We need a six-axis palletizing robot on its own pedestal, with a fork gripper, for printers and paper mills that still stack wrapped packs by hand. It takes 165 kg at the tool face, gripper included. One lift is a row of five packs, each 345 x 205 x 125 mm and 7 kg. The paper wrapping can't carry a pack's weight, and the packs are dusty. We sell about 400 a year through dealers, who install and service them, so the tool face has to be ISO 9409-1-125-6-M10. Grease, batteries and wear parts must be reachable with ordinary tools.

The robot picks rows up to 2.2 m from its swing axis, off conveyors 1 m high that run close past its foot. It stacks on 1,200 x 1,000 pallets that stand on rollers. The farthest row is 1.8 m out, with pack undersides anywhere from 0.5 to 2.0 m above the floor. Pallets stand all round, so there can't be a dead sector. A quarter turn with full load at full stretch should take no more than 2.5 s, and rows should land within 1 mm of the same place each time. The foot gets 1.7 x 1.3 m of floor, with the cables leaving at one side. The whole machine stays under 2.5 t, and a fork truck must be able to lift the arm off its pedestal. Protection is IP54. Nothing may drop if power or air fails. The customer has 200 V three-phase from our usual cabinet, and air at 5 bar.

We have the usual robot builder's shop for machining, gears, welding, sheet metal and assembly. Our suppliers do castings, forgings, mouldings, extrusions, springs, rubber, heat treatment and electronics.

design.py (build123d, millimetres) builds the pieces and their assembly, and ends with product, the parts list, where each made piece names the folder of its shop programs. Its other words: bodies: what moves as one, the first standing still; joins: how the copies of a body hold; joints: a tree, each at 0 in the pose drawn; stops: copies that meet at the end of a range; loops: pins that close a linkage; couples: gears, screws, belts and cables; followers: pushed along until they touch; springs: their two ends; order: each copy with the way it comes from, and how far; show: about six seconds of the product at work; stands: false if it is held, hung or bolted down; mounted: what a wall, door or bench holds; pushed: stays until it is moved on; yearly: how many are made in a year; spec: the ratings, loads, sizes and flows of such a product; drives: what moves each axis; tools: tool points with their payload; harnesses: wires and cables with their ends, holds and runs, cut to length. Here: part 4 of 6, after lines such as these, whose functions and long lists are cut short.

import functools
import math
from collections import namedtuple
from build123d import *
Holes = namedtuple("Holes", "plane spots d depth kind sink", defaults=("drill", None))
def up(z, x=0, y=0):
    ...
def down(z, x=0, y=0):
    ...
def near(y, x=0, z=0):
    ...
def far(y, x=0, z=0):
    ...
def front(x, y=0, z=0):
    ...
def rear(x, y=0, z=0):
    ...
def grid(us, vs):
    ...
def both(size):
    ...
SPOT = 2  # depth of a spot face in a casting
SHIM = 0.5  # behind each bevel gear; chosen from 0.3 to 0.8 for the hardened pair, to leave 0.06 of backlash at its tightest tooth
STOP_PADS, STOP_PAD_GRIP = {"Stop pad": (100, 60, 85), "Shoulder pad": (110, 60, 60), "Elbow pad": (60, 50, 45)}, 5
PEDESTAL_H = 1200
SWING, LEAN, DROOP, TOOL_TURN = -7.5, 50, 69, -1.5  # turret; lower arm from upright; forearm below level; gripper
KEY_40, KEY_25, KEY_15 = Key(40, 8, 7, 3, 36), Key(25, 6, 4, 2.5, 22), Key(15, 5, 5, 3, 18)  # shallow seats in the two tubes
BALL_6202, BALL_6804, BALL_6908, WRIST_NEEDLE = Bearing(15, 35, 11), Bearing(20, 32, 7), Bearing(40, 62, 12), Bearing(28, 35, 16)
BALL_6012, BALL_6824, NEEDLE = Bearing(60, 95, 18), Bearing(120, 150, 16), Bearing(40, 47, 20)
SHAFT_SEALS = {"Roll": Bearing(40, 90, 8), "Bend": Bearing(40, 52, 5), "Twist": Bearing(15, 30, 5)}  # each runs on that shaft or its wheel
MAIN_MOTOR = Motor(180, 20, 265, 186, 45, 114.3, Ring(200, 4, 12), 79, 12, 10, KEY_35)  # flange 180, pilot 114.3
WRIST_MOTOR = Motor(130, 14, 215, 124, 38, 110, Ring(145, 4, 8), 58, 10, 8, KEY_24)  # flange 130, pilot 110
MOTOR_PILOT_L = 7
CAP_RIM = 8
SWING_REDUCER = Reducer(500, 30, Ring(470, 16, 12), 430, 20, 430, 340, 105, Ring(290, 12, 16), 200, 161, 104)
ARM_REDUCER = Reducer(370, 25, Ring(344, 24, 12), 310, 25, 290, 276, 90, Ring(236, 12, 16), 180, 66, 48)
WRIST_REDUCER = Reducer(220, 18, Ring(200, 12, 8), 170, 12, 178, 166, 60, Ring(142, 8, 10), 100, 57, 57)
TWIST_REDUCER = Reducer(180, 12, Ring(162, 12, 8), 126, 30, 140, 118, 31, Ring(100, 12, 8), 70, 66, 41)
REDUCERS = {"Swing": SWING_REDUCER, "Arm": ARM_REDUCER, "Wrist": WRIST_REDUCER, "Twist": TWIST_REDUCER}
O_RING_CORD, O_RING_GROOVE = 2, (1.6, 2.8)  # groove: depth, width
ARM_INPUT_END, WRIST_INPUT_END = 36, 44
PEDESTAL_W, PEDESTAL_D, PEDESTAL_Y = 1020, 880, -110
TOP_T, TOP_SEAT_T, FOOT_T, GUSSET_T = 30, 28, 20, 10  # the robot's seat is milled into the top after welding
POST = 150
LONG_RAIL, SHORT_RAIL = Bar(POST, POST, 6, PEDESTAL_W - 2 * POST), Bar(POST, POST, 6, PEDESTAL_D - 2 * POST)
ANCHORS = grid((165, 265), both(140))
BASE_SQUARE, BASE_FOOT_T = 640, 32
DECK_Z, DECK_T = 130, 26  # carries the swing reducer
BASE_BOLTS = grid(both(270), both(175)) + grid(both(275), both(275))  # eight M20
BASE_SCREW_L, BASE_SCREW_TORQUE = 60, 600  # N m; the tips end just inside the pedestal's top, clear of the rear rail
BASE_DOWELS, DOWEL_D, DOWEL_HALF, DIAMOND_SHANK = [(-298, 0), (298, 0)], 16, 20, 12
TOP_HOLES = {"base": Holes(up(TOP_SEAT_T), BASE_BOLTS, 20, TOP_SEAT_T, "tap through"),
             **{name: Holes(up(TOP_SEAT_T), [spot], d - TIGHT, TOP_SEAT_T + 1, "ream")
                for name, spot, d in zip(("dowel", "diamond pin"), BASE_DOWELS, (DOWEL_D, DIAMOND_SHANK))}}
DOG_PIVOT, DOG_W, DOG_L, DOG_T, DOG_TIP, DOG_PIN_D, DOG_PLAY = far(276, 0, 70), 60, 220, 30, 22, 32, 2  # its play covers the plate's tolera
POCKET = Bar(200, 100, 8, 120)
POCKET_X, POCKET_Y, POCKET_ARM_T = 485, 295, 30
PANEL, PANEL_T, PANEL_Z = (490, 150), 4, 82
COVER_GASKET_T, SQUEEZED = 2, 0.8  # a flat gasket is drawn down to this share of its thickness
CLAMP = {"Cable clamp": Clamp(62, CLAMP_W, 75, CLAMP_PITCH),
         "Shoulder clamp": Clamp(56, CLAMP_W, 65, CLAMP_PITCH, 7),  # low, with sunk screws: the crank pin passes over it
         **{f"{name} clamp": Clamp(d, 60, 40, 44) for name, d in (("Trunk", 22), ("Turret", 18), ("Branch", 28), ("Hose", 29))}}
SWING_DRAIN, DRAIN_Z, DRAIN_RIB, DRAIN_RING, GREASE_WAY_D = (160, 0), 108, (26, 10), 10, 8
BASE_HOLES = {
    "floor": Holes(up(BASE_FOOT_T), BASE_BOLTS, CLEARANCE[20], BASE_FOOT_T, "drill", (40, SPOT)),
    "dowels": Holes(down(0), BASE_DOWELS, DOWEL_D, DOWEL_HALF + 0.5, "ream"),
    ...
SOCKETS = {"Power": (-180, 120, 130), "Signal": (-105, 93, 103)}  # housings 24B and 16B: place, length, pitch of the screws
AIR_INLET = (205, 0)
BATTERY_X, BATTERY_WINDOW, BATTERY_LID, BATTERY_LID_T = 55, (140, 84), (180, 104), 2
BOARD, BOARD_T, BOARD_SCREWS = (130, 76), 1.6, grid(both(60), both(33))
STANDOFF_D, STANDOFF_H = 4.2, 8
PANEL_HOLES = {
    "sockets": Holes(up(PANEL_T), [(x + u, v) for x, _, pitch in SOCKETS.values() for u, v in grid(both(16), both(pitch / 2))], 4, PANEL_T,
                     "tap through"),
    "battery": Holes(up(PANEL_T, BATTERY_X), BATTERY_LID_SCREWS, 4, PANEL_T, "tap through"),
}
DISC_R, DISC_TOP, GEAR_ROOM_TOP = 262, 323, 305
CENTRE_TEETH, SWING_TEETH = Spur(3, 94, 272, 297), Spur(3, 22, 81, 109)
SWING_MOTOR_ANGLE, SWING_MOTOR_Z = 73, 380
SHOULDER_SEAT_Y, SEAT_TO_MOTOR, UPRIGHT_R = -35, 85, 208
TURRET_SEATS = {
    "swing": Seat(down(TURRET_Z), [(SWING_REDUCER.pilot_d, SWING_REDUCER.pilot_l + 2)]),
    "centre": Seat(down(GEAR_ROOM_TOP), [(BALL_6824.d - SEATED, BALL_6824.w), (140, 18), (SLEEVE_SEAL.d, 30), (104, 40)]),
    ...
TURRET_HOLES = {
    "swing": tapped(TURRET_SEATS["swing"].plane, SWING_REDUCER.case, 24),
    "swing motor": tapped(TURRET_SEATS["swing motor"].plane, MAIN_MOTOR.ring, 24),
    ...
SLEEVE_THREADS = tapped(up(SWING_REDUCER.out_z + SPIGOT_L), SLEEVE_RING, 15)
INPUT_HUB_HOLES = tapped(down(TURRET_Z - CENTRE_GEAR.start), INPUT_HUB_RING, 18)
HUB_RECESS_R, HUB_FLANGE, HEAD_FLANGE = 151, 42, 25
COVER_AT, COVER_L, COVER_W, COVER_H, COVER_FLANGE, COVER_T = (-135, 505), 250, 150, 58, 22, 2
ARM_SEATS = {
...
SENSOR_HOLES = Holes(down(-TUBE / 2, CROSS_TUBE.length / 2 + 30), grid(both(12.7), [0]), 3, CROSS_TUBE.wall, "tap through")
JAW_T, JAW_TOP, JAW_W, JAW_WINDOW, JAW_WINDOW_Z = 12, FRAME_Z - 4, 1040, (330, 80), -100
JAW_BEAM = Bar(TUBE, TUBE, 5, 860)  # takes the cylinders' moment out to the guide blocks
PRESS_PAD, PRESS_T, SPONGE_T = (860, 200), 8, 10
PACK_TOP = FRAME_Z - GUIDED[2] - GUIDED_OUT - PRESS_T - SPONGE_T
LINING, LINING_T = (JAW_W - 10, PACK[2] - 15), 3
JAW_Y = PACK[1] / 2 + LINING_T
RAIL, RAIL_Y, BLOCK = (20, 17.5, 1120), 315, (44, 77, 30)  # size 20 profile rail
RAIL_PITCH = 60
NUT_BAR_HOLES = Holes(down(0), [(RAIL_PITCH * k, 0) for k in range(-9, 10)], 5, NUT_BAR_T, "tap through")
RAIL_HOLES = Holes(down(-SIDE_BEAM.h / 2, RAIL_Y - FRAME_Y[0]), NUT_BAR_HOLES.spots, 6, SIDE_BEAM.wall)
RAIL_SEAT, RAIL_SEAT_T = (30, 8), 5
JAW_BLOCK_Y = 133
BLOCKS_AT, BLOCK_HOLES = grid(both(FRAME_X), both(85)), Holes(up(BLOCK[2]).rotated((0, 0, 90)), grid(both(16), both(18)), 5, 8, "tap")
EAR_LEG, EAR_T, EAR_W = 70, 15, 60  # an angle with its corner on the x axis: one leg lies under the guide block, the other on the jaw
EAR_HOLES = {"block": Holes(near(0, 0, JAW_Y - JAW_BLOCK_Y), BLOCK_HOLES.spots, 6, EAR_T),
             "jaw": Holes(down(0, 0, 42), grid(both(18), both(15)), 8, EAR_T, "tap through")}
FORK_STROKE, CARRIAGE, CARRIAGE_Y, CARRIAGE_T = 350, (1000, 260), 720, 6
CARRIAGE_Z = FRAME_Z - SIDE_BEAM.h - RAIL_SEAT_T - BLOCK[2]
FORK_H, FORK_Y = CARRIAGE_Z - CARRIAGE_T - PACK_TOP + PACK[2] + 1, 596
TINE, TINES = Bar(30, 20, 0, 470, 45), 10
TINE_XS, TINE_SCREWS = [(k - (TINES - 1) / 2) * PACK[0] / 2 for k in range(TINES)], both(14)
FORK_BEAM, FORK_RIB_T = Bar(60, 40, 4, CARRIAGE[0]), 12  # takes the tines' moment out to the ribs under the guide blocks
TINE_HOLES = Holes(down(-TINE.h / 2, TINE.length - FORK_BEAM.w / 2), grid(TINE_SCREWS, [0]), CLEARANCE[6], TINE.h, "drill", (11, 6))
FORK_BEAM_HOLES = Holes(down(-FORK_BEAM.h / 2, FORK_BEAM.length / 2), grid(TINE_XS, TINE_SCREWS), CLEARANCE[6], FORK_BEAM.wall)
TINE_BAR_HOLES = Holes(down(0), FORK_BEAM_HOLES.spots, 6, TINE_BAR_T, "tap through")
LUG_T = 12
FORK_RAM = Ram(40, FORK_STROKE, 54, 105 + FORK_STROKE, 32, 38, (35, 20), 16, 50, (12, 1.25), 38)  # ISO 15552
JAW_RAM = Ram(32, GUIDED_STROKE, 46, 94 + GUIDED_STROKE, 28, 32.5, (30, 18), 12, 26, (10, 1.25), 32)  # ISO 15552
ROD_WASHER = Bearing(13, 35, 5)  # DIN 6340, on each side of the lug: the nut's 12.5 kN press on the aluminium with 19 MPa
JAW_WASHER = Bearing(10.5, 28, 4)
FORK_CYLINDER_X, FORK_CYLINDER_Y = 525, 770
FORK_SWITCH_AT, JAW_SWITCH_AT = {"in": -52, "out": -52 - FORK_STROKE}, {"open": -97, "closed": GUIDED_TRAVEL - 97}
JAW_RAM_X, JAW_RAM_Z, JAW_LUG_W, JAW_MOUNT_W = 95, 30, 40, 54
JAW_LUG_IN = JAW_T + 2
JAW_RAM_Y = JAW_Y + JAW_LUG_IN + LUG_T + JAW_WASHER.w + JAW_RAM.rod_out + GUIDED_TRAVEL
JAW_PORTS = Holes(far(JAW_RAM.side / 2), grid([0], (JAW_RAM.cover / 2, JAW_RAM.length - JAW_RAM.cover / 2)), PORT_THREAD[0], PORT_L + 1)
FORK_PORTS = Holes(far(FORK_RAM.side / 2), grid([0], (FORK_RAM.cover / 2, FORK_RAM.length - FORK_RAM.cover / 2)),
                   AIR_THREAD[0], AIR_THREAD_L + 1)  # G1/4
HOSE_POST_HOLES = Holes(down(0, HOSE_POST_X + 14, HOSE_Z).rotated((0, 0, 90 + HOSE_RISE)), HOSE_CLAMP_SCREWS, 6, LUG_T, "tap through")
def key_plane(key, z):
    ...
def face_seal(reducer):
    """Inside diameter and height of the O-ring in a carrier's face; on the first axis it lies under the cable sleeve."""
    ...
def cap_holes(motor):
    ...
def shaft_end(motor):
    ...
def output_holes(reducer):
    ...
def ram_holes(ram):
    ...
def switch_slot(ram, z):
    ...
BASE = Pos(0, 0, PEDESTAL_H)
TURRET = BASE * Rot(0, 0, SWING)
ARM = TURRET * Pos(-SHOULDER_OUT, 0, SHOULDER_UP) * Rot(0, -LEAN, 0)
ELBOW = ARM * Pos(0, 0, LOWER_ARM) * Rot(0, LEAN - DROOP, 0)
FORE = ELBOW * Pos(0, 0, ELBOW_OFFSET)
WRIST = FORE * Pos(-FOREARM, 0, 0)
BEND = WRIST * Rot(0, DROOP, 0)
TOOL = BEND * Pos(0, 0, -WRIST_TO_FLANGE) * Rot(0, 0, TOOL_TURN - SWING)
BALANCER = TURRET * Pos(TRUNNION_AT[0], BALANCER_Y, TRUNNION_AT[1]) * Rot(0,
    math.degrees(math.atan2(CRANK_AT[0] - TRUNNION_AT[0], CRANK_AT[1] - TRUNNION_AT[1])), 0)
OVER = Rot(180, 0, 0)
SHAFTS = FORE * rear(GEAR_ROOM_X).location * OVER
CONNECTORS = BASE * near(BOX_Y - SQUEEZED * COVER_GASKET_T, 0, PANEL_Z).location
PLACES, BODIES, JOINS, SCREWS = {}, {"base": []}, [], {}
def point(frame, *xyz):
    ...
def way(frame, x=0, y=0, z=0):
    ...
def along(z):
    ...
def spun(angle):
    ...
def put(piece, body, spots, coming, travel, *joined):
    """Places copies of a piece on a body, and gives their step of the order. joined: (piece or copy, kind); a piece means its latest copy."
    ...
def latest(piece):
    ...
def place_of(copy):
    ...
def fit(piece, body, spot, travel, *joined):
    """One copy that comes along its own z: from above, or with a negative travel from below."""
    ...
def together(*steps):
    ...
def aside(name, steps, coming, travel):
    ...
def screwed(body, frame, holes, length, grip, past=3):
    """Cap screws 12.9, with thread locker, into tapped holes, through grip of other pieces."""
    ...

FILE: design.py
def singly(step):
    """Screws that stand round a link or a motor go in one by one."""
    return [{**step, "put": [copy]} for copy in step["put"]]


def motor_screws(body, frame, holes):
    """A main motor's screws come down beside its cap, and are moved in under it."""
    face, step = frame * holes.plane.location, screwed(body, frame, holes, 40, MAIN_MOTOR.flange_t)
    moves = lambda spot: ((43, way(face, z=1)), (5, way(face, *spot)), (420, way(face, z=1)))
    return [{"put": [copy], "path": [[far_as * v for v in toward] for far_as, toward in moves(spot)]} for copy, spot in zip(step["put"], holes.spots)]


def keyed(body, frame, key, z):
    return fit(f"Key {key.w}x{key.h}", body, frame * key_plane(key, z).location, key.h)


def bearing(number, spot, travel, shaft, housing):
    """shaft, housing: the body of that ring, then the piece that it is pressed to, if any."""
    return together(*(fit(f"Bearing {number} {ring}", body, spot, travel, *[(piece, "press") for piece in tight])
                      for ring, (body, *tight) in (("inner", shaft), ("outer", housing))))


def meshing(turn, teeth, other_teeth, toward):
    """How far to turn a gear that lies in the direction toward from one that is turned by turn."""
    return toward + 180 + ((toward - turn) * teeth + 180) / other_teeth


MOTORS = {}


def motor_steps(axis, size, body, seat, rotor_turn=0, clock=0):
    """A servomotor with its encoder, O-ring and key, as it is made ready on the bench."""
    kind, frame = "Main" if size is MAIN_MOTOR else "Wrist", seat * OVER * spun(clock)
    steps = [together(fit(f"{kind} motor", body, frame, -100), fit(f"{kind} rotor", f"{axis} rotor", seat * OVER * spun(rotor_turn), -100)),
             fit(f"{kind} encoder", body, frame * spun(180 * (axis == "roll")), -40), screwed(body, frame, cap_holes(size), 16, CAP_RIM),
             fit(f"{kind} motor O-ring", body, frame * along(MOTOR_PILOT_L / 2), size.shaft_l),
             keyed(f"{axis} rotor", seat * OVER * spun(rotor_turn), size.key, (size.shoulder + size.shaft_l) / 2)]
    MOTORS[axis] = size, frame, latest(f"{kind} motor"), latest(f"{kind} rotor"), latest(f"{kind} encoder")
    return steps


def reducer_steps(kind, seat, turn, case_body, carrier_body, *input_at):
    """input_at: the body and place of an input that runs in the reducer's own bearings."""
    parts = [fit(f"{kind} reducer case", case_body, seat, 100), fit(f"{kind} reducer carrier", carrier_body, seat * spun(turn), 100)]
    if input_at:
        parts.append(fit(f"{kind} reducer input", *input_at, 100))
    return [together(*parts), fit(f"{kind} reducer O-ring", case_body, seat * along(-6), -80),
            fit(f"{kind} output O-ring", carrier_body, seat * along(face_seal(REDUCERS[kind])[1] - O_RING_GROOVE[0] + O_RING_CORD / 2), 20)]


def pedestal_steps():
    """Welded by MAG, upside down on its top plate; then the robot's seat is milled, drilled and reamed."""
    under, below = PEDESTAL_H - TOP_SEAT_T, [0, 0, -1]
    x, y = (PEDESTAL_W - POST) / 2, (PEDESTAL_D - POST) / 2
    corners, legs = [(-x, -y), (x, -y), (x, y), (-x, y)], [f"Leg-{k + 1}" for k in range(4)]
    steps = [fit("Pedestal top", "base", along(under), 50),
             put("Leg", "base", [Pos(u, PEDESTAL_Y + v, FOOT_T) * Rot(0, -90, 0) for u, v in corners], below, 50, ("Pedestal top", "weld"))]
    for k, (u, v) in enumerate(corners):
        name, rail = ("Short rail", SHORT_RAIL) if k % 2 else ("Long rail", LONG_RAIL)
        side, ends = Pos(u, PEDESTAL_Y + v) * spun(90 * k) * Pos(POST / 2, 0), [(legs[k], "weld"), (legs[(k + 1) % 4], "weld")]
        out = way(side, y=-1)
        steps.append(put(name, "base", side * along(under - POST / 2), out, 160, ("Pedestal top", "weld"), *ends))
        for end, corner in zip(ends, (side, side * Pos(rail.length, 0) * spun(180))):
            steps.append(put("Knee", "base", corner * far(-GUSSET_T / 2, 0, under - POST).location, out, 100, end, (name, "weld")))
        steps.append(put(name, "base", side * along(FOOT_T + POST / 2), out, 160, *ends))
    for leg, (u, v) in zip(legs, corners):
        foot = Pos(u, PEDESTAL_Y + v) * spun(0 if u > 0 else 180)
        steps += [fit("Foot", "base", foot, -40, (leg, "weld")),
                  put("Foot rib", "base", foot * near(GUSSET_T / 2, POST / 2, FOOT_T).location, way(foot, x=1), 250, (leg, "weld"), ("Foot", "weld")),
                  put("Anchor", "base", [foot * Pos(*spot, FOOT_T) for spot in ANCHORS], [0, 0, 1], 40)]
    return [{"put": steps[0]["put"]}] + steps[1:]

def swing_steps():
    seat, motor = (TURRET * TURRET_SEATS[name].plane.location for name in ("swing", "swing motor"))
    carrier, turn = seat * spun(SWING), -meshing(0, CENTRE_TEETH.teeth, SWING_TEETH.teeth, SWING_MOTOR_ANGLE)
    shaft = motor * OVER * spun(turn)
    base = [fit("Base", "base", BASE, 100), screwed("base", BASE, BASE_HOLES["earth"], 10, 1),
            fit("Drain O-ring", "base", BASE * Pos(*SWING_DRAIN, DECK_Z - O_RING_GROOVE[0] + O_RING_CORD / 2), 20)]
    reducer = reducer_steps("Swing", seat, SWING, "turret", "base", "swing input", seat) + [
        fit("Centre gear", "swing input", TURRET, 60), screwed("swing input", seat, INPUT_HUB_HOLES, 30, 16)]
    turret = [fit("Turret", "turret", TURRET, 100),
              fit("Sleeve seal", "turret", TURRET * along(GEAR_ROOM_TOP + 18), -100, ("Turret", "press")),
              bearing(6824, TURRET * along(GEAR_ROOM_TOP), -100, ["swing input"], ["turret", "Turret"]),
              *aside("swing reducer", reducer, [0, 0, -1], 120), screwed("turret", TURRET, TURRET_HOLES["swing"], 50, SWING_REDUCER.flange_t),
              fit("Cable sleeve", "base", BASE, -240), screwed("base", carrier, SLEEVE_THREADS, 20, 8)]
    base += [*aside("turret", turret, [0, 0, 1], 130), screwed("base", carrier, output_holes(SWING_REDUCER), 55, DECK_T - SPOT),
             *stop_steps("base", BASE, BASE_HOLES, coming=[0, 1, 0]), *on_holes("Screw plug", "base", BASE, BASE_HOLES["swing outlet"]),
             fit("Swing dog", "swing dog", BASE * DOG_PIVOT.location * along(DOG_PLAY / 2) * spun(180 + DOG_TIP), 50),
             fit("Dog screw", "base", BASE * DOG_PIVOT.location, 60)]
    drive = motor_steps("swing", MAIN_MOTOR, "turret", motor, turn, 180) + [
        fit("Swing pinion", "swing rotor", shaft, 80), fit("End washer", "swing rotor", shaft * along(SWING_TEETH.end), 20),
        screwed("swing rotor", shaft, shaft_end(MAIN_MOTOR), 55, SWING_TEETH.end + 4 - MAIN_MOTOR.shaft_l)]
    steps = [*(fit(pin, "base", BASE * Pos(*spot, -DOWEL_HALF), 30, ("Pedestal top", "press"))
               for pin, spot in zip(("Base dowel", "Diamond pin"), BASE_DOWELS)),
             *aside("base", base, [0, 0, 1], 60),
             put("Base washer", "base", [BASE * Pos(*spot, BASE_FOOT_T - SPOT) for spot in BASE_BOLTS], [0, 0, 1], 20),
             screwed("base", BASE * along(-TOP_SEAT_T), TOP_HOLES["base"], BASE_SCREW_L, BASE_FOOT_T - SPOT + 3)]
    for sx, sy in grid(both(1), both(1)):
        arm = BASE * along(BASE_FOOT_T + POCKET_ARM_T / 2) * Plane((0, 0, 0), (sx, 0, 0), (0, 0, sx * sy)).location * along(-POCKET_ARM_T / 2)
        tube = BASE * Pos(sx * POCKET_X, sy * POCKET_Y - POCKET.length / 2, 20 + POCKET.h / 2) * spun(90)
        steps += aside(f"pocket {len(steps)}", [fit("Pocket arm", "base", arm, 30), put("Fork pocket", "base", tube, [sx, 0, 0], 30,
            ("Pocket arm", "weld"))], [sx, 0, 0], 100)
    return steps + [screwed("base", BASE, BASE_HOLES["pockets"], 55, POCKET_ARM_T),
                    *aside("swing motor", drive, [0, 0, 1], 420), *motor_screws("turret", TURRET, TURRET_HOLES["swing motor"])]


def clamp_steps(body, frame, holes, kind="Cable clamp"):
    clamp, bite = CLAMP[kind], 12 if holes.depth > 8 else 7
    grip = clamp.h - clamp.sink
    return [fit(kind, body, frame * holes.plane.location, 30), screwed(body, frame, holes, grip + bite, grip, clamp.sink + 1)]


def arm_drive_steps(axis, body, frame, seats, holes, turn, clock):
    """The shoulder and the elbow: the reducer from the near side, then the motor with its input gear from the far side."""
    seat, motor = (frame * seats[name].plane.location for name in (axis, f"{axis} motor"))
    drive = motor_steps(axis, MAIN_MOTOR, body, motor, 0, clock) + [
        fit("Arm reducer input", f"{axis} rotor", seat, 80),
        screwed(f"{axis} rotor", motor * OVER, shaft_end(MAIN_MOTOR), 60, ARM_INPUT_END + SEAT_TO_MOTOR - MAIN_MOTOR.shaft_l)]
    return [*aside(f"{axis} reducer", reducer_steps("Arm", seat, turn, body, "lower arm"), way(seat, z=1), 90),
            screwed(body, frame, holes[axis], 45, ARM_REDUCER.flange_t),
            *aside(f"{axis} motor", drive, way(motor, z=1), 400), *motor_screws(body, frame, holes[f"{axis} motor"])]


def on_holes(piece, body, frame, *patterns):
    return [fit(piece, body, frame * holes.plane.location * Pos(*spot), 15) for holes in patterns for spot in holes.spots]


def greased(body, frame, holes, *rooms):
    """Each grease room has a nipple, and a plug across from it."""
    return [step for room in rooms for piece, end in (("Grease nipple", "grease"), ("Screw plug", "outlet"))
            for step in on_holes(piece, body, frame, holes[f"{room} {end}"])]


def stop_steps(body, frame, holes, pad="Stop pad", coming=None):
    steps, high = [], STOP_PADS[pad][2]
    for stop in (holes["front stop"], holes["rear stop"]):
        seat = frame * stop.plane.location
        steps += [put(pad, body, seat, coming, high) if coming else fit(pad, body, seat, 15), screwed(body, frame, stop, 16, STOP_PAD_GRIP, high)]
    return steps


def shoulder_steps():
    carrier = TURRET * TURRET_SEATS["shoulder"].plane.location * spun(LEAN)
    return [*clamp_steps("turret", TURRET, TURRET_HOLES["trunk"], "Trunk clamp"),
            *clamp_steps("turret", TURRET, TURRET_HOLES["clamp"], "Shoulder clamp"),
            *clamp_steps("turret", TURRET, TURRET_HOLES["branch"], "Turret clamp"),
            *on_holes("Grease nipple", "turret", TURRET, TURRET_HOLES["swing grease"], TURRET_HOLES["shoulder grease"]),
            *on_holes("Screw plug", "turret", TURRET, TURRET_HOLES["swing vent"]), *stop_steps("turret", TURRET, TURRET_HOLES, "Shoulder pad"),
            *arm_drive_steps("shoulder", "turret", TURRET, TURRET_SEATS, TURRET_HOLES, LEAN, -90),
            {"put": put("Lower arm", "lower arm", ARM, None, 0)["put"], "path": [[55 * v for v in way(ARM, y=-1)], [0, 0, 450]]},
            screwed("lower arm", carrier, output_holes(ARM_REDUCER), 70, HUB_FLANGE),
            *on_holes("Screw plug", "lower arm", ARM, ARM_HOLES["shoulder outlet"], ARM_HOLES["elbow outlet"])]


def balancer_steps():
    # The springs are packed in a guarded press: the piston stands on two pegs of the table, the cap is pushed down 115, against 12 kN, and the rod
    # is screwed in through it and tightened by its eye, until the holes for the pin meet again; the cap was laid square to that mark. A split collar
    # between eye and cap holds the pack while it is pinned and goes into the can; the piston then rests on the floor, and the springs are captive.
    # Two M10 screws in place of the floor's plugs lift the piston 13, so that the collar comes off and the eye is pinned or unpinned without load,
    piston, mouth = BALANCER * along(PISTON_Z), BALANCER * along(CAN_FRONT)
    eye = BALANCER * Plane((0, -EYE_W / 2, BALANCER_SPAN), (0, 0, 1), (0, 1, 0)).location
    rod = [fit("Pull rod", "pull rod", piston * along(PISTON_HUB), 50), put("Rod eye", "pull rod", eye, way(BALANCER, z=1), 30, ("Pull rod", "weld"))]
    for half in (eye * along(EYE_W / 2) * OVER, eye * along(EYE_W / 2)):
        rod += [fit("Needle bearing", "pull rod", half, 30, ("Rod eye", "press")),
                fit("Eye seal", "pull rod", half * along(NEEDLE.w), 15, ("Rod eye", "press"))]
    cap = [fit("Balancer cap", "balancer", mouth, 50), fit("Rod bush", "balancer", mouth, -60, ("Balancer cap", "press")),
           fit("Rod wiper", "balancer", mouth * along(CAP_BOSS - 1) * OVER, -20, ("Balancer cap", "press"))]
    can, out = [fit("Balancer can", "balancer", BALANCER, 50)], way(BALANCER, z=1)
    pack = [fit("Piston", "pull rod", piston, 50), fit("Guide bush", "pull rod", piston, -40, ("Piston", "press")),
            *(fit(f"{name} spring", "balancer", piston * along(size.seat), 400) for name, size in SPRINGS.items()),
            *aside("balancer cap", cap, out, 120), *aside("pull rod", rod, out, 450),
            fit("Lock pin", "pull rod", piston * down(PISTON_HUB + LOCK_PIN_IN).location * Pos(*LOCK_PIN_AT[0]), 60, ("Piston", "press"),
                ("Pull rod", "press"))]
    for boss in (BALANCER * CAN_SEATS[side].plane.location for side in ("near", "far")):
        can.append(bearing("GE30", boss * along(-SPHERICAL_OUTER_W / 2), 30, ["turret"], ["balancer", "Balancer can"]))
    can += [fit("Guide rod", "balancer", BALANCER, -310), screwed("balancer", BALANCER, CAN_HOLES["guide"], 20, 8),
            *on_holes("Screw plug", "balancer", BALANCER, CAN_HOLES["jack"]), *aside("spring pack", pack, out, 450),
            screwed("balancer", BALANCER, CAN_HOLES["cap"], 50, CAP_T)]
    steps = aside("balancer", can, way(BALANCER, x=1, z=-0.3), 400)
    for name in ("near trunnion", "far trunnion"):
        steps += [fit("Trunnion pin", "turret", TURRET * TURRET_SEATS[name].plane.location * OVER, -80), screwed("turret", TURRET, TURRET_HOLES[name],
            20, PIN_FLANGE_T)]
    return steps + [fit("Crank pin", "lower arm", ARM * ARM_SEATS["crank"].plane.location * OVER, -170), screwed("lower arm", ARM, ARM_HOLES["crank"],
        20, PIN_FLANGE_T)]


def long_shaft_steps(axis, size, number, bearing_z, outside, wheel=None, inner=None):
    """Wheel and bearing are pressed on at the bench. A hollow shaft's wheel holds the seal that runs on the next shaft inside."""
    name, body = axis.capitalize(), f"{axis} shaft"
    steps = [fit(f"{name} shaft", body, SHAFTS, 50), keyed(body, SHAFTS, size.key, size.keys_at[0]),
             fit(f"{name} wheel", body, SHAFTS, -100, (f"{name} shaft", "press"))]
    if inner:
        steps.append(fit(f"{inner} shaft seal", body, SHAFTS * along(wheel.inside[1][1] - SHAFT_SEALS[inner].w), -30, (f"{name} wheel", "press")))
    steps.append(bearing(number, SHAFTS * along(bearing_z), size.end, [body, f"{name} {'wheel' if wheel else 'shaft'}"], [outside]))
    return aside(body, steps, way(SHAFTS, z=1), 1150)


def upper_arm_steps():
    forearm = [fit("Forearm", "forearm", FORE, 50), fit("Forearm O-ring", "forearm", FORE * FOREARM_SEAL.location, 30)]
    for seat in (FOREARM_SEATS["bearing"], FOREARM_SEATS["seal"]):  # the tube between them stays dry
        mouth = FORE * seat.plane.location * OVER
        forearm.append(fit("Roll shaft seal", "forearm", mouth * along(seat.steps[-1][1] - SHAFT_SEALS["Roll"].w), -50, ("Forearm", "press")))
    forearm += [fit("Spring shim", "forearm", SHAFTS * along(ROLL_SHAFT.seat + WAVE_SPRING.w), -40),
                fit("Wave spring", "forearm", SHAFTS * along(ROLL_SHAFT.seat), -40)]
    steps = [fit("Elbow housing", "forearm", ELBOW, 50), *stop_steps("forearm", ELBOW, ELBOW_HOLES, "Elbow pad"),
             fit("Dowel", "forearm", ELBOW * ELBOW_HOLES["dowel"].plane.location * Pos(*FOREARM_DOWEL[0], -11), 20, ("Elbow housing", "press")),
             bearing(6202, SHAFTS * along(-BALL_6202.w), 170, ["twist shaft"], ["forearm", "Elbow housing"]),
             *long_shaft_steps("twist", TWIST_SHAFT, 6202, BEND_TEETH.start, "bend shaft"),
             *long_shaft_steps("bend", BEND_SHAFT, 6908, ROLL_TEETH.start, "roll shaft", BEND_WHEEL, "Twist"),
             *long_shaft_steps("roll", ROLL_SHAFT, 6012, ROLL_SHAFT.seat - BALL_6012.w, "forearm", ROLL_WHEEL, "Bend"),
             *aside("forearm", forearm, way(SHAFTS, z=1), 1000),
             *singly(screwed("forearm", ELBOW, ELBOW_HOLES["nose"], 40, FOREARM_FLANGE_T)),
             *arm_drive_steps("elbow", "forearm", ELBOW, ELBOW_SEATS, ELBOW_HOLES, LEAN - DROOP, 180)]
    motors = []
    for axis, pinion, teeth, length in (("roll", "Long pinion", LONG_TEETH, 60), ("bend", "Short pinion", SHORT_TEETH, 35),
                                        ("twist", "Short pinion", SHORT_TEETH, 35)):
        seat, body, turn = ELBOW * WRIST_MOTOR_SEAT[axis].location, f"{axis} rotor", meshing(0, WHEEL_TEETH, PINION_TEETH, -WRIST_MOTOR_ANGLE[axis])
        shaft = seat * OVER * spun(turn)
        drive = motor_steps(axis, WRIST_MOTOR, "forearm", seat, turn, 90 * (axis == "roll")) + [
            fit(pinion, body, shaft, 60), fit("Pinion washer", body, shaft * along(teeth.end), 20),
            screwed(body, shaft, shaft_end(WRIST_MOTOR), length, teeth.end + 3 - WRIST_MOTOR.shaft_l)]
        motors[:0] = [*aside(f"{axis} motor", drive, way(seat, z=1), 360), screwed("forearm", ELBOW, ELBOW_HOLES[axis], 25, WRIST_MOTOR.flange_t,
            280)]
    steps += [*motors, *on_holes("Grease nipple", "forearm", ELBOW, ELBOW_HOLES["elbow grease"]), *greased("forearm", ELBOW, ELBOW_HOLES, "gear"),
              *greased("forearm", FORE, FOREARM_HOLES, "roll")]
    carrier, bell = ELBOW * ELBOW_SEATS["elbow"].plane.location * spun(LEAN - DROOP), FORE * FOREARM_SEATS["bell"].plane.location
    return [*aside("upper arm", steps, way(ELBOW, y=1), 120), screwed("lower arm", carrier, output_holes(ARM_REDUCER), 55, HEAD_FLANGE),
            keyed("roll shaft", SHAFTS, KEY_40, ROLL_SHAFT.keys_at[1]),
            *aside("roll reducer", reducer_steps("Wrist", bell, 0, "forearm", "wrist", "roll shaft", bell * spun(180)), way(bell, z=1), 280),
            screwed("forearm", FORE, FOREARM_HOLES["bell"], 35, WRIST_REDUCER.flange_t)]


def cross_shaft_steps(body, housing, frame, turn):
    """A cartridge: sleeve, two bearings and a spacer, then the shaft with its shim."""
    shaft = frame * spun(turn)
    steps = [fit("Cross sleeve", housing, frame, 50), fit("Sleeve O-ring", housing, frame * along(CROSS_SEAL[1]), -20),
             bearing(6202, frame * along(CROSS_SLEEVE.start), -20, [body], [housing, "Cross sleeve"]),
             fit("Cross spacer", body, frame, 60), bearing(6202, frame * along(TRANSFER_GEAR.start - BALL_6202.w), 20, [body],
                                                           [housing, "Cross sleeve"]),
             *aside(body, [fit("Cross shaft", body, shaft, 50), fit("Shim 15", body, shaft * along(MITRE_SEAT - SHIM), 90)], way(frame, z=-1), 100)]
    return aside(f"{body} cartridge", steps, way(frame, z=1), 130)


def wrist_steps():
    """It goes on with the forearm hanging plumb, so that the long shafts don't sag, and finds them one after the other: the twist shaft's nose
    40 from home and its teeth at 30, the bend shaft's nose at 27 and its teeth at 17; each motor is jogged until its teeth enter.
    Its three gear rooms are filled by their nipples once they are closed, until the grease comes out at their plugs."""
    rearward, seat, twist = WRIST * rear(0).location, WRIST * far(BEND_SEAT_Y).location, BEND * down(TWIST_SEAT_Z).location
    half_pitch = 180 / MITRE.teeth
    upper_turn = half_pitch + DROOP
    lower_turn = meshing(upper_turn, TRANSFER_TEETH.teeth, TRANSFER_TEETH.teeth, -90)
    upper, lower = BEND * near(0).location, BEND * near(0, 0, -TRANSFER).location
    wheel, mitre = WRIST * far(0).location * spun(180 / BEND_BEVEL.teeth), BEND * down(-TRANSFER).location * spun(half_pitch - lower_turn)
    bend_pinion = [fit("Bend pinion", "bend shaft", rearward, 50), fit("Shim 40", "bend shaft", rearward * along(BEND_PINION.hub[0][1]), 70),
                   bearing(6804, rearward * along(BEND_PINION.inside[1][1]), -60, ["twist shaft"], ["bend shaft", "Bend pinion"]),
                   fit("Wrist needle bearing", "bend shaft", rearward * along(BEND_PINION.inside[0][1] - WRIST_NEEDLE.w), -30,
                       ("Bend pinion", "press"))]
    twist_pinion = [fit("Twist pinion", "twist shaft", rearward, 50, ("Bearing 6804 inner", "press")),
                    fit("Shim 20", "twist shaft", rearward * along(TWIST_PINION.hub[1][1]), 20)]
    pinions = [fit("Pinion sleeve", "wrist", rearward, 50),
               bearing(6908, rearward * along(PINION_SLEEVE.start), -20, ["bend shaft"], ["wrist", "Pinion sleeve"]),
               *aside("bend pinion", bend_pinion, way(WRIST, x=-1), 80), fit("Pinion spacer", "bend shaft", rearward, 150),
               bearing(6908, rearward * along(90), 130, ["bend shaft"], ["wrist", "Pinion sleeve"]),
               fit("Nut spacer", "bend shaft", rearward, 110), fit("Lock nut", "bend shaft", rearward * along(NUT_SPACER.outside[0][1]), 110),
               *aside("twist pinion", twist_pinion, way(WRIST, x=-1), 70)]
    steps = [fit("Wrist body", "wrist", WRIST, 50), *aside("pinion cartridge", pinions, way(WRIST, x=1), 210),
             screwed("wrist", WRIST, WRIST_HOLES["pinion sleeve"], 16, 8),
             *cross_shaft_steps("upper cross shaft", "wrist", WRIST * near(0).location, half_pitch), screwed("wrist", WRIST, WRIST_HOLES["sleeve"],
                 16, 7),
             put("Bend housing", "bend housing", BEND, way(BEND, y=-1), 220),
             fit("Journal seal", "bend housing", upper * along(-CASE_FLOOR_Y - BALL_6012.w - 1) * OVER, -70, ("Bend housing", "press")),
             bearing(6012, upper * along(-CASE_FLOOR_Y - BALL_6012.w), 60, ["wrist"], ["bend housing", "Bend housing"]),
             *cross_shaft_steps("lower cross shaft", "bend housing", lower, lower_turn), screwed("bend housing", BEND, BEND_HOLES["sleeve"], 16, 7)]
    for body, shaft in (("upper cross shaft", upper * spun(upper_turn)), ("lower cross shaft", lower * spun(lower_turn))):
        steps += [fit("Transfer gear", body, shaft, 45), fit("Shaft washer", body, shaft * along(TRANSFER_GEAR.outside[-1][1]), 20),
                  screwed(body, shaft, CROSS_SHAFT_END, 12, 2.5)]
    lid = upper * along(-CASE_Y[0])
    bend_reducer = reducer_steps("Wrist", seat, DROOP, "wrist", "bend housing", "bend input", wheel * along(BEND_SEAT_Y)) + [
        *aside("bend bevel", [fit("Bend bevel", "bend input", wheel, 50), fit("Shim 40", "bend input", wheel * along(BEND_BEVEL.hub[1][1]), 60),
                              keyed("bend input", wheel, KEY_40, BEND_BEVEL_KEY)], way(wheel, z=-1), 70),
        fit("End washer", "bend input", wheel * along(BEND_SEAT_Y + WRIST_INPUT_END), 30), screwed("bend input", wheel, BEND_BEVEL_END, 25, 9)]
    twist_reducer = reducer_steps("Twist", twist, SWING - TOOL_TURN, "bend housing", "tool", "twist input", mitre) + [
        fit("Shim 15", "twist input", mitre * along(MITRE_SEAT - SHIM), -40), fit("Mitre gear", "twist input", mitre, -40),
        fit("Shaft washer", "twist input", mitre * along(MITRE_FACE - 2), -20), screwed("twist input", mitre, TWIST_INPUT_END, 12, 2.5)]
    dowels = BEND * BEND_HOLES["dowels"].plane.location
    steps += [fit("Lid gasket", "bend housing", lid, 20), fit("Gear lid", "bend housing", lid * along(SQUEEZED * GASKET_T), 20),
              screwed("bend housing", BEND, BEND_HOLES["lid"], 20, LID_H - 9 + SQUEEZED * GASKET_T),
              *aside("bend reducer", bend_reducer, way(seat, z=1), 130), screwed("wrist", WRIST, WRIST_HOLES["bend"], 35, WRIST_REDUCER.flange_t),
              put("Dowel", "bend housing", [dowels * Pos(*spot, -11) for spot in PAD_DOWELS], way(dowels, z=1), 20, ("Bend housing", "press")),
              put("Bend arm", "bend housing", BEND, way(BEND, y=1), 30), screwed("bend housing", seat * spun(DROOP), output_holes(WRIST_REDUCER), 30,
                  BEND_ARM_T - 10),
              screwed("bend housing", BEND, BEND_HOLES["pad"], 30, BEND_ARM_T - 12), *greased("bend housing", BEND, BEND_HOLES, "case", "twist"),
              *on_holes("Grease nipple", "bend housing", BEND, BEND_ARM_HOLES["grease"]),
              *on_holes("Screw plug", "wrist", WRIST, WRIST_HOLES["outlet"]),
              *aside("twist reducer", twist_reducer, way(twist, z=1), 70), screwed("bend housing", BEND, BEND_HOLES["twist"], 25,
                  TWIST_REDUCER.flange_t),
              fit("Tool flange", "tool", TOOL, -30), fit("End cap", "tool", TOOL * along(8.5), -20, ("Tool flange", "press")),
              screwed("tool", twist * spun(SWING - TOOL_TURN), output_holes(TWIST_REDUCER), 25, FLANGE_T - 9)]
    return [*aside("wrist", steps, way(WRIST, x=-1), 220),
            *singly(screwed("wrist", FORE * FOREARM_SEATS["bell"].plane.location, output_holes(WRIST_REDUCER), 30, WRIST_FLANGE_T))]


BOOM_Z = RIG_PAD_Z + RIG_FOOT_T + RIG_RISE + RIG_TUBE / 2


def dress_steps():
    """Clamps and outrigger for the cables."""
    bracket, foot_top, beside = ELBOW * ELBOW_HOLES["bracket"].plane.location, RIG_PAD_Z + RIG_FOOT_T, way(FORE, y=-1)
    welds = ("Outrigger foot", "weld"), ("Outrigger boom", "weld")
    leaning = lambda x, bar, side: FORE * Pos(x, 0, foot_top) * spun(side) * Rot(0, -90 - bar.start, 0)
    rig = [fit("Outrigger foot", "forearm", FORE * along(RIG_PAD_Z), 30), put("Outrigger stay", "forearm", leaning(STAY_X, RIG_STAY, 0), beside, 50,
        welds[0]),
           fit("Outrigger boom", "forearm", FORE * Pos(RIG_TIP_X, 0, BOOM_Z), 30, ("Outrigger stay", "weld")),
           put("Outrigger strut", "forearm", [leaning(RIG_APEX_X + side * (STRUT_RUN + 13), RIG_STRUT, 90 - 90 * side) for side in both(1)], beside,
               50, *welds),
           put("Outrigger eye", "forearm", FORE * front(RIG_TIP_X, 0, BOOM_Z).location, way(FORE, x=-1), 30, welds[1])]
    return [*clamp_steps("base", BASE, BASE_HOLES["clamp"], "Branch clamp"),
            *clamp_steps("lower arm", ARM, ARM_HOLES["lower clamp"], "Shoulder clamp"), *clamp_steps("lower arm", ARM, ARM_HOLES["upper clamp"]),
            fit("Clamp bracket", "forearm", bracket, 30), screwed("forearm", ELBOW, ELBOW_HOLES["bracket"], 16, BRACKET_T),
            *clamp_steps("forearm", bracket, BRACKET_HOLES),
            *clamp_steps("forearm", ELBOW, ELBOW_HOLES["branch"], "Branch clamp"),
            *aside("outrigger", rig, way(FORE, z=1), 30), screwed("forearm", FORE, FOREARM_HOLES["outrigger"], 20, RIG_FOOT_T),
            fit("Hose grommet", "forearm", PLACES["Outrigger eye"][0] * Pos(*RIG_EYE_AT), 40),
            *clamp_steps("forearm", FORE * along(RIG_PAD_Z), RIG_CLAMP_HOLES, "Branch clamp"),
            *clamp_steps("wrist", WRIST, WRIST_HOLES["clamp"], "Branch clamp"),
            fit("Hose bracket", "bend housing", BEND * BEND_ARM_HOLES["bracket"].plane.location, 30),
            screwed("bend housing", BEND, BEND_ARM_HOLES["bracket"], 16, BRACKET_T),
            *clamp_steps("bend housing", PLACES["Hose bracket"][0], HOSE_BRACKET_HOLES, "Branch clamp")]

def cover_steps():
    """After the harness: the base's connector plate with the batteries, and the covers."""
    gap, hatch = SQUEEZED * COVER_GASKET_T, BASE * BASE_HOLES["hatch"].plane.location
    lid = CONNECTORS * Pos(BATTERY_X, 0, PANEL_T + gap)
    inward = lid * along(BATTERY_LID_T) * OVER
    battery = [fit("Battery lid", "base", lid, 30), put("Standoff", "base", [inward * Pos(*spot) for spot in BOARD_SCREWS], way(lid, z=1), 15,
                                                        ("Battery lid", "press")),
               fit("Battery board", "base", inward * along(STANDOFF_H), 20),
               screwed("base", inward, Holes(up(STANDOFF_H), BOARD_SCREWS, 3, STANDOFF_H), 6, BOARD_T)]
    plate = [fit("Connector plate", "base", CONNECTORS, 30),
             *(together(*(fit(f"{kind} {part}", "base", CONNECTORS * Pos(x, 0, PANEL_T), 20) for part in ("socket", "hood")))
               for kind, (x, *_) in SOCKETS.items()),
             screwed("base", CONNECTORS, PANEL_HOLES["sockets"], 8, 4), fit("Air inlet", "base", CONNECTORS * Pos(*AIR_INLET, PANEL_T), 30),
             fit("Inlet nut", "base", CONNECTORS * Pos(*AIR_INLET, -5), -30), fit("Battery gasket", "base", lid * along(-gap), 20),
             *aside("battery", battery, [0, -1, 0], 40), screwed("base", CONNECTORS, PANEL_HOLES["battery"], 8, BATTERY_LID_T + gap)]
    return [fit("Panel gasket", "base", CONNECTORS * along(-gap), 20), *aside("connector plate", plate, [0, -1, 0], 50),
            screwed("base", BASE, BASE_HOLES["panel"], 16, PANEL_T + gap),
            fit("Cable cover", "lower arm", ARM * ARM_HOLES["cover"].plane.location, 70), screwed("lower arm", ARM, ARM_HOLES["cover"], 12, COVER_T),
            fit("Hatch gasket", "base", hatch, 20), fit("Hatch lid", "base", hatch * along(gap), 20), screwed("base", BASE, BASE_HOLES["hatch"], 16,
                PANEL_T + gap)]


def frame_steps():
    """The gripper's frame, welded by TIG in a jig; then the seats of the rails and of the tool flange are milled and drilled."""
    below, above, upright, lengthwise = [0, 0, -1], [0, 0, 1], Rot(0, -90, 0), spun(90)
    beams, tubes = ([(f"{name}-{k + 1}", "weld") for k in range(count)] for name, count in (("Side beam", 2), ("Cross tube", len(CROSS_YS))))
    adapter = "Adapter plate", "weld"
    mirrored = lambda z, side, end=1: TOOL * Plane((0, 0, z + PLATE_T / 2), (side, 0, 0), (0, 0, side * end)).location * along(-PLATE_T / 2)
    steps = [fit("Adapter plate", "tool", TOOL * along(FRAME_Z), 30)]
    steps += [put("Cross tube", "tool", TOOL * Pos(-CROSS_TUBE.length / 2, y, FRAME_Z - TUBE / 2), below, 70, *beams,
                  *[adapter] * (abs(y) < ADAPTER[1] / 2)) for y in CROSS_YS]
    steps = [steps[0], *steps[2:4], *(put("Side beam", "tool", TOOL * Pos(side * FRAME_X, FRAME_Y[0], BEAM_Z) * lengthwise, way(TOOL, x=side), 30)
                                      for side in both(1)), steps[1], *steps[4:]]
    for side, beam in zip(both(1), beams):
        out, x, outward = way(TOOL, x=side), side * FRAME_X, spun(90 - 90 * side)
        ribs = put("Slot rib", "tool", [TOOL * rear(side * (u - VALVE_BOX_AT[0]) - SLOT_RIB_T / 2).location for u in both(SLOT_RIB_X)],
                   way(TOOL, y=-1), 50, tubes[0])
        steps += [ribs, fit("Slot plate", "tool", TOOL * Pos(side * SLOT_PLATE_AT[0], SLOT_PLATE_AT[1], LOW_Z - PLATE_T), -30,
                            *[(rib, "weld") for rib in ribs["put"]]),
                  put("Hanger", "tool", TOOL * Pos(x, HANGER_Y, LOW_Z) * upright, below, 30, beam),
                  put("Wing plate", "tool", mirrored(LOW_Z - PLATE_T, side), below, 30, ("Slot plate", "weld"), ("Hanger", "weld")),
                  put("Wing rung", "tool", TOOL * Pos(x + side * LIGHT / 2, HANGER_Y, LOW_Z + LIGHT / 2) * outward, out, 30, ("Hanger", "weld"),
                      ("Wing plate", "weld")),
                  put("Wing rung", "tool", TOOL * Pos(x + side * TUBE / 2, CROSS_YS[2], RUNG_Z) * outward, out, 30, beam),
                  put("Wing rail", "tool", TOOL * Pos(side * WING_X, WING_YS[1], LOW_Z - PLATE_T / 2) * lengthwise * Rot(0, -WING_RAIL.start, 0), out, 40,
                      ("Wing plate", "weld"), ("Wing rung", "weld")),
                  fit("Side deck", "tool", TOOL * Pos(side * SIDE_DECK_X, 0, FRAME_Z), 30, *tubes[1:3])]
        for end, tube in zip(both(1), (tubes[0], tubes[3])):
            steps += [put("Jaw deck", "tool", mirrored(FRAME_Z, side, end), above, 30, adapter, tube),
                      put("Jaw mount", "tool", jaw_ram(side, end) * spun(90), above, 30, ("Jaw deck", "weld"))]
        steps += [put("King post", "tool", TOOL * Pos(x, 0, FRAME_Z) * upright, out, 40, beam),
                  put("Mid post", "tool", TOOL * Pos(x, MID_POST_Y, FRAME_Z) * spun(-90) * upright, out, 40, beam),
                  put("Brace", "tool", TOOL * Pos(side * BRACE_FROM[0], BRACE_FROM[1], FRAME_Z + ADAPTER_T + LIGHT / 2)
                      * spun(90 - side * (90 - BRACE.end)) * Rot(-90 * side, 0, 0), above, 70, adapter, ("Mid post", "weld")),
                  put("Post stay", "tool", TOOL * outward * near(POST_STAY_T / 2, 0, FRAME_Z).location, above, 70, adapter, ("King post", "weld"))]
        for name, chord, y in zip(("Short chord", "Long chord"), CHORDS, TRUSS_YS):
            end = math.copysign(1, y)
            steps += [put("End post", "tool", TOOL * Pos(x, y, FRAME_Z) * upright, out, 40, beam),
                      put(name, "tool", TOOL * Pos(x, end * LIGHT / 2, CHORD_Z) * spun(90 * end) * Rot(0, -chord.start, 0), out, 40,
                          ("King post", "weld"), ("End post", "weld"), *[("Mid post", "weld")] * (y > 0))]
    steps += [fit("Rail seat", "tool", place * RAIL_HOLES.plane.location, 30, beam) for place, beam in zip(PLACES["Side beam"], beams)]
    return steps + [put("Hose post", "tool", TOOL * near(CROSS_YS[0] + LUG_T).location, above, 30, tubes[0]),
                    put("Cylinder mount", "tool", TOOL * near(FORK_CYLINDER_Y, FORK_CYLINDER_X, BEAM_Z).location, way(TOOL, x=1), 30, beams[1]),
                    put("Guard rail", "tool", TOOL * Pos(WING_X, CROSS_YS[2] + LIGHT / 2, RUNG_Z) * lengthwise, way(TOOL, x=1), 40,
                        ("Wing rung", "weld"), ("Cylinder mount", "weld"))]


def jaw_ram(side, end):
    """The face of a jaw's cylinder; its rod looks to the middle of the gripper."""
    return TOOL * spun(90 - 90 * end) * near(JAW_RAM_Y, side * end * JAW_RAM_X, JAW_RAM_Z).location


def switch_screws(*switches):
    return [fit("Switch screw", "tool", switch * Pos(*SWITCH_SCREW.spots[0]), 8) for switch in switches]


def jaw_ram_steps(body, side, end, stop):
    """Ports and switch look outward. The throttles' outlets point down through the deck; the one over the front cross tube is turned past it."""
    frame, downward = jaw_ram(side, end) * spun(-90 * side * end), 90 - 90 * side * end
    switch = frame * switch_slot(JAW_RAM, JAW_SWITCH_AT[stop]).location * spun(180 - downward)
    ram = [together(fit("Jaw cylinder", "tool", frame, 30), fit("Jaw piston", body, frame * along(GUIDED_TRAVEL), 30),
                    fit("Jaw switch", "tool", switch, 30)), *switch_screws(switch),
           *(fit("Throttle", "tool", frame * JAW_PORTS.plane.location * Pos(*spot) * spun(downward + tilt), 15)
             for spot, tilt in zip(JAW_PORTS.spots, (0, 45 * side * (end < 0))))]
    screws = [{"put": [copy], "path": [[45 * v for v in way(frame, z=1)], [0, 0, math.copysign(200, (place_of(copy).position - frame.position).Z)]]}
              for copy in screwed("tool", frame, ram_holes(JAW_RAM), 25, LUG_T)["put"]]  # the lower two come up through the deck's notch
    return [*aside(f"{body} {stop} cylinder", ram, way(frame, z=-1), 110), *screws,
            fit("Jaw washer", body, frame * along(JAW_RAM.rod_out + GUIDED_TRAVEL), 40)]


def guided_steps(body, frames, travel):
    """Each has its switch in the wide face that looks to the middle."""
    switches = [face(y, SWITCH_GROOVE_X, z).location for face, y, z in zip((far, near), both(-GUIDED[1] / 2), SWITCH_AT.values())]
    steps = [together(fit("Guided cylinder", "tool", frame, travel), fit("Guided slide", body, frame, travel),
                      fit("Guided switch", "tool", frame * switch, travel)) for frame, switch in zip(frames, switches)]
    return steps + switch_screws(*PLACES["Guided switch"])


def gripper_steps():
    steps, below = frame_steps(), [0, 0, -1]
    for tube, hole in [*((tube, TIE_HOLE) for tube in PLACES["Cross tube"][:4]), (PLACES["Cross tube"][1], CROSS_TIE_HOLE)]:
        steps += [fit("Tie mount", "tool", tube * hole.plane.location, 20), screwed("tool", tube, hole, 6, 2)]
    steps += [fit("Pack sensor", "tool", PLACES["Cross tube"][1] * SENSOR_HOLES.plane.location, 20),
              screwed("tool", PLACES["Cross tube"][1], SENSOR_HOLES, 12, PACK_SENSOR[2])]
    riders = {"front jaw": [-JAW_BLOCK_Y], "rear jaw": [JAW_BLOCK_Y], "fork": [CARRIAGE_Y + y for _, y in BLOCKS_AT[:2]]}
    blocks = lambda body, *beams: [beam * RAIL_HOLES.plane.location * Pos(y - RAIL_Y, 0, RAIL_SEAT_T) for beam in beams for y in riders[body]]
    for beam in PLACES["Side beam"]:
        rail = beam * RAIL_HOLES.plane.location * along(RAIL_SEAT_T)
        bar = rail * along(-RAIL_SEAT_T - SIDE_BEAM.wall) * OVER
        steps += [put("Nut bar", "tool", bar, way(TOOL, y=-1), 1450),
                  together(fit("Guide rail", "tool", rail, 40), *(put("Guide block", body, blocks(body, beam), below, 40) for body in riders))]
        on_rail = dict(zip(steps[-1]["put"][1:], (y - RAIL_Y for ys in riders.values() for y in ys)))
        screws = singly(screwed("tool", bar, NUT_BAR_HOLES, 25, RAIL[1] - 8.5 + RAIL_SEAT_T + SIDE_BEAM.wall))
        for step, (x, _) in zip(screws, NUT_BAR_HOLES.spots):  # a block that stands over a screw is slid off it
            slid = {block: [RAIL_PITCH * v for v in way(rail, x=at - x)] for block, at in on_rail.items() if abs(at - x) < BLOCK[1] / 2 + 6}
            steps.append({**step, "aside": slid} if slid else step)
    for body, end in (("front jaw", -1), ("rear jaw", 1)):
        facing = TOOL * spun(90 + 90 * end)
        face, ears = facing * near(-JAW_Y).location, [facing * far(-JAW_Y, x, CARRIAGE_Z).location for x in both(FRAME_X)]
        lugs = [face * Pos(x, JAW_RAM_Z, JAW_LUG_IN) for x in both(JAW_RAM_X)]
        for side, stop in zip(both(1), JAW_SWITCH_AT):
            steps += jaw_ram_steps(body, side, end, stop)
        jaw = [fit("Jaw", body, face, 30),
               fit("Jaw beam", body, face * Pos(-JAW_BEAM.length / 2, JAW_TOP - TUBE / 2, JAW_T + TUBE / 2), 30, ("Jaw", "weld")),
               put("Jaw lug", body, lugs, [0, 0, 1], 30, ("Jaw beam", "weld")), put("Jaw ear", body, ears, way(face, z=-1), 30),
               *(screwed(body, ear, EAR_HOLES["jaw"], 25, JAW_T) for ear in ears),
               fit("Jaw lining", body, face * Pos(0, PACK_TOP - PACK[2] / 2, -LINING_T), -20, ("Jaw", "glue"))]
        steps += [*aside(body, jaw, below, 220), *(screwed(body, block, BLOCK_HOLES, 20, EAR_T) for block in blocks(body, *PLACES["Side beam"])),
                  *(put(piece, body, [lug * OVER * along(z) for lug in lugs], way(face, z=-1), 25)
                    for piece, z in (("Jaw washer", 0), ("Jaw nut", JAW_WASHER.w)))]
    frames, pad = [TOOL * Pos(x, 0, FRAME_Z - GUIDED[2]) * spun(90) * OVER for x in both(SIDE_DECK_X)], TOOL * along(PACK_TOP)
    clamp = [fit("Top clamp", "top clamp", pad * along(SPONGE_T), 30), *guided_steps("top clamp", frames, -30),
             *(screwed("top clamp", frame, GUIDED_PLATE, 20, PRESS_T) for frame in frames),
             fit("Clamp sponge", "top clamp", pad, -20, ("Top clamp", "glue"))]
    steps += [*aside("top clamp", clamp, below, 320), *(screwed("tool", frame, GUIDED_BACK, 20, PLATE_T) for frame in frames)]
    under, cylinder = CARRIAGE_Z - CARRIAGE_T, TOOL * near(FORK_CYLINDER_Y, FORK_CYLINDER_X, BEAM_Z).location
    heel, lug = FORK_Y + CARRIAGE_T + FORK_BEAM.w, cylinder * along(FORK_RAM.rod_out + ROD_WASHER.w)
    fork = [fit("Carriage", "fork", TOOL * Pos(0, CARRIAGE_Y, under), 30),
            put("Fork back", "fork", TOOL * near(FORK_Y + CARRIAGE_T, 0, under).location, below, 30, ("Carriage", "weld")),
            put("Fork beam", "fork", TOOL * Pos(-FORK_BEAM.length / 2, heel - FORK_BEAM.w / 2, under - FORK_H + FORK_BEAM.h / 2), below, 50,
                ("Fork back", "weld")),
            put("Fork rib", "fork", [TOOL * Plane((x + FORK_RIB_T / 2, FORK_Y + CARRIAGE_T, under), (0, 1, 0), (-1, 0, 0)).location
                                     for x in both(FRAME_X)], way(TOOL, y=1), 280, ("Carriage", "weld"), ("Fork back", "weld"),
                ("Fork beam", "weld")),
            put("Fork lug", "fork", lug, [0, 0, 1], 30, ("Carriage", "weld"))]
    bar = PLACES["Fork beam"][0] * FORK_BEAM_HOLES.plane.location * along(-FORK_BEAM.wall) * OVER
    fork += [put("Tine bar", "fork", bar, way(TOOL, x=-1), FORK_BEAM.length),
             put("Tine", "fork", [TOOL * Pos(x, heel - TINE.length, under - FORK_H - TINE.h / 2) * spun(90) for x in TINE_XS], below, 30),
             screwed("fork", bar, TINE_BAR_HOLES, 30, TINE.h - TINE_HOLES.sink[1] + FORK_BEAM.wall)]
    box = TOOL * Pos(*VALVE_BOX_AT, SLOT_RIB_TOP)
    steps += [together(fit("Fork cylinder", "tool", cylinder, -600), fit("Fork piston", "fork", cylinder, -600),
                       *(fit(f"Fork {stop} switch", "tool", cylinder * switch_slot(FORK_RAM, z).location, -600)
                         for stop, z in FORK_SWITCH_AT.items())),
              *switch_screws(*PLACES["Fork in switch"], *PLACES["Fork out switch"]),
              *(fit("Fork throttle", "tool", cylinder * FORK_PORTS.plane.location * Pos(*spot) * spun(-90), 15) for spot in FORK_PORTS.spots),
              {"put": screwed("tool", cylinder, ram_holes(FORK_RAM), 25, LUG_T)["put"], "path": [[40 * v for v in way(cylinder, z=1)], [0, 0, -300]]},
              fit("Rod washer", "fork", cylinder * along(FORK_RAM.rod_out), 45),
              *aside("fork", fork, below, 320), *(screwed("fork", block, BLOCK_HOLES, 12, CARRIAGE_T)
                                                  for block in blocks("fork", *PLACES["Side beam"])),
              fit("Rod washer", "fork", lug * along(LUG_T), 25), fit("Rod nut", "fork", lug * along(LUG_T + ROD_WASHER.w), 20),
              fit("Valve box", "tool", box, 30), *(screwed("tool", rib, SLOT_RIB_HOLES, 16, VALVE_FOOT_T) for rib in PLACES["Slot rib"][:2]),
              fit("Check valve", "tool", box * VALVE_INLET.location, 15),
              *clamp_steps("tool", PLACES["Hose post"][0], HOSE_POST_HOLES, "Hose clamp"),
              fit("Centring boss", "tool", TOOL, 20), fit("Dowel", "tool", TOOL * Pos(*ADAPTER_DOWEL[0], -11), 20, ("Adapter plate", "press"))]
    packs = [TOOL * Pos((k - (PACKS - 1) / 2) * (PACK[0] + 1), 0, PACK_TOP) for k in range(PACKS)]
    return [*aside("gripper", steps, below, 40), screwed("tool", TOOL, FLANGE_HOLES["tool"], 30, ADAPTER_SEAT_T, 200),
            put("Pack", "tool", packs, below, 140)]


ORDER = (pedestal_steps() + swing_steps() + shoulder_steps() + balancer_steps() + upper_arm_steps() + wrist_steps() + dress_steps()
         + gripper_steps() + cover_steps())


# ================================================================ wiring
# The cabinet stands apart and is left out. Its rails, and the cables that carry them:
#   200 V three-phase from six servo drives, by the power socket: swing, shoulder and elbow 33 A rated (85 A for a second) on 10 mm2 and
#     contacts of 40 A; roll, bend and twist 14 A (38 A) on 2.5 mm2 and contacts of 16 A. Each drive's overload trip is set to the rated current.
#   Earth: a wire to each motor, as thick as its phases; those of 10 mm2 and the socket's frame each have a screw in the base.
#   24 V from the brake board, an output for each brake, 1.2 A, on two wires to each motor's plug.
#   5 V, 0.2 A, and a screened serial pair from each drive to its encoder, by the signal socket and the battery board.
#     Each screen has a pin in every plug, and the board's screws bond them to the base.
#   3.6 V, 0.2 mA, from the battery board's cells to all encoders, for their turn counts.
#   24 V, 1 A, and a screened CANopen pair from the I/O board to the gripper's valve terminal, by the signal socket; air at 5 to 6 bar from the inlet.
#     The terminal feeds eight cylinder switches and the pack sensor, 0.15 A together, and reports them and its own pressure switch on the bus.
#     The arm lifts only with packs seen, jaws and top clamp on them, the fork in and 4.5 bar. If the hose bursts, the check valve keeps the air
#     in the gripper; if the 24 V fail, the valves go to their middles and their piloted check valves lock each cylinder where it stands.
# The harness is of loose fine-stranded wires and thin pairs, and is clamped untwisted at the swing's zero: 180 degrees each way on the 400 that
# lie along the axis are 450 degrees a metre, of the 620 that the pairs bear and the 745 of the thickest wires.
# Stop buttons and gate act on two channels in the cabinet: two contactors in series cut the drives, and the brakes fall in.
AXES = list(MOTORS)
ENCODER_LINES = ("5V", "0V", "DATA+", "DATA-")
PHASES = {"U": "black", "V": "brown", "W": "grey"}
FIRST_WRIST_PIN, FIRST_BRAKE_PIN, FRAME_PIN, FIRST_TOOL_PIN = 10, 26, 38, 27
CAN_PINS = {"screen": 1, "V+": 2, "V-": 3, "high": 4, "low": 5}  # M12, CiA 303-1
SENSOR_PINS = {"brown": 1, "blue": 3, "black": 4}  # M8, IEC 60947-5-2: 24 V, 0 V, signal
CORE_COLOURS = ("red", "black", "white", "blue", "orange", "brown", "green", "yellow", "grey", "pink", "violet", "white-green", "drain")


def encoder_nets(axis):
    return [f"{axis.upper()}_{line}" for line in ENCODER_LINES] + ["SCREEN", "BAT", "BAT0"]


def link_nets(axes):
    return [net for axis in axes for net in encoder_nets(axis)[: len(ENCODER_LINES)]] + ["SCREEN"]


def strand(net, start, finish, mm2, colour, amps=0):
    return [net, start, finish, f"{mm2} mm2 PTFE flex {colour}", amps]


def screened_pair(nets, start, start_pin, finish, finish_pins):
    return {"kind": "2x0.14 screened twisted-pair torsion cable", "d": 3.2, "from": start, "to": finish,
            "cores": [[net, str(start_pin + n), str(pin), colour, 0.05]
                      for n, (net, pin, colour) in enumerate(zip((*nets, "SCREEN"), finish_pins, ("white", "blue", "drain")))]}


def end(copy, by, plane, **more):
    frame = place_of(copy) * plane.location
    return {"on": copy, "by": by, "at": point(frame), "out": way(frame, z=1), "row": way(frame, y=1), **more}


def clamped(copy):
    return {"by": copy, "at": point(place_of(copy), 0, 0, CLAMP[copy.rsplit("-", 1)[0]].h / 2), "along": way(place_of(copy), y=1)}


def tied(copy, at, direction):
    return {"tie": copy, "at": point(place_of(copy), *at), "along": way(place_of(copy), *direction)}


def led(frame, *points):
    return [point(frame, *p) for p in points]
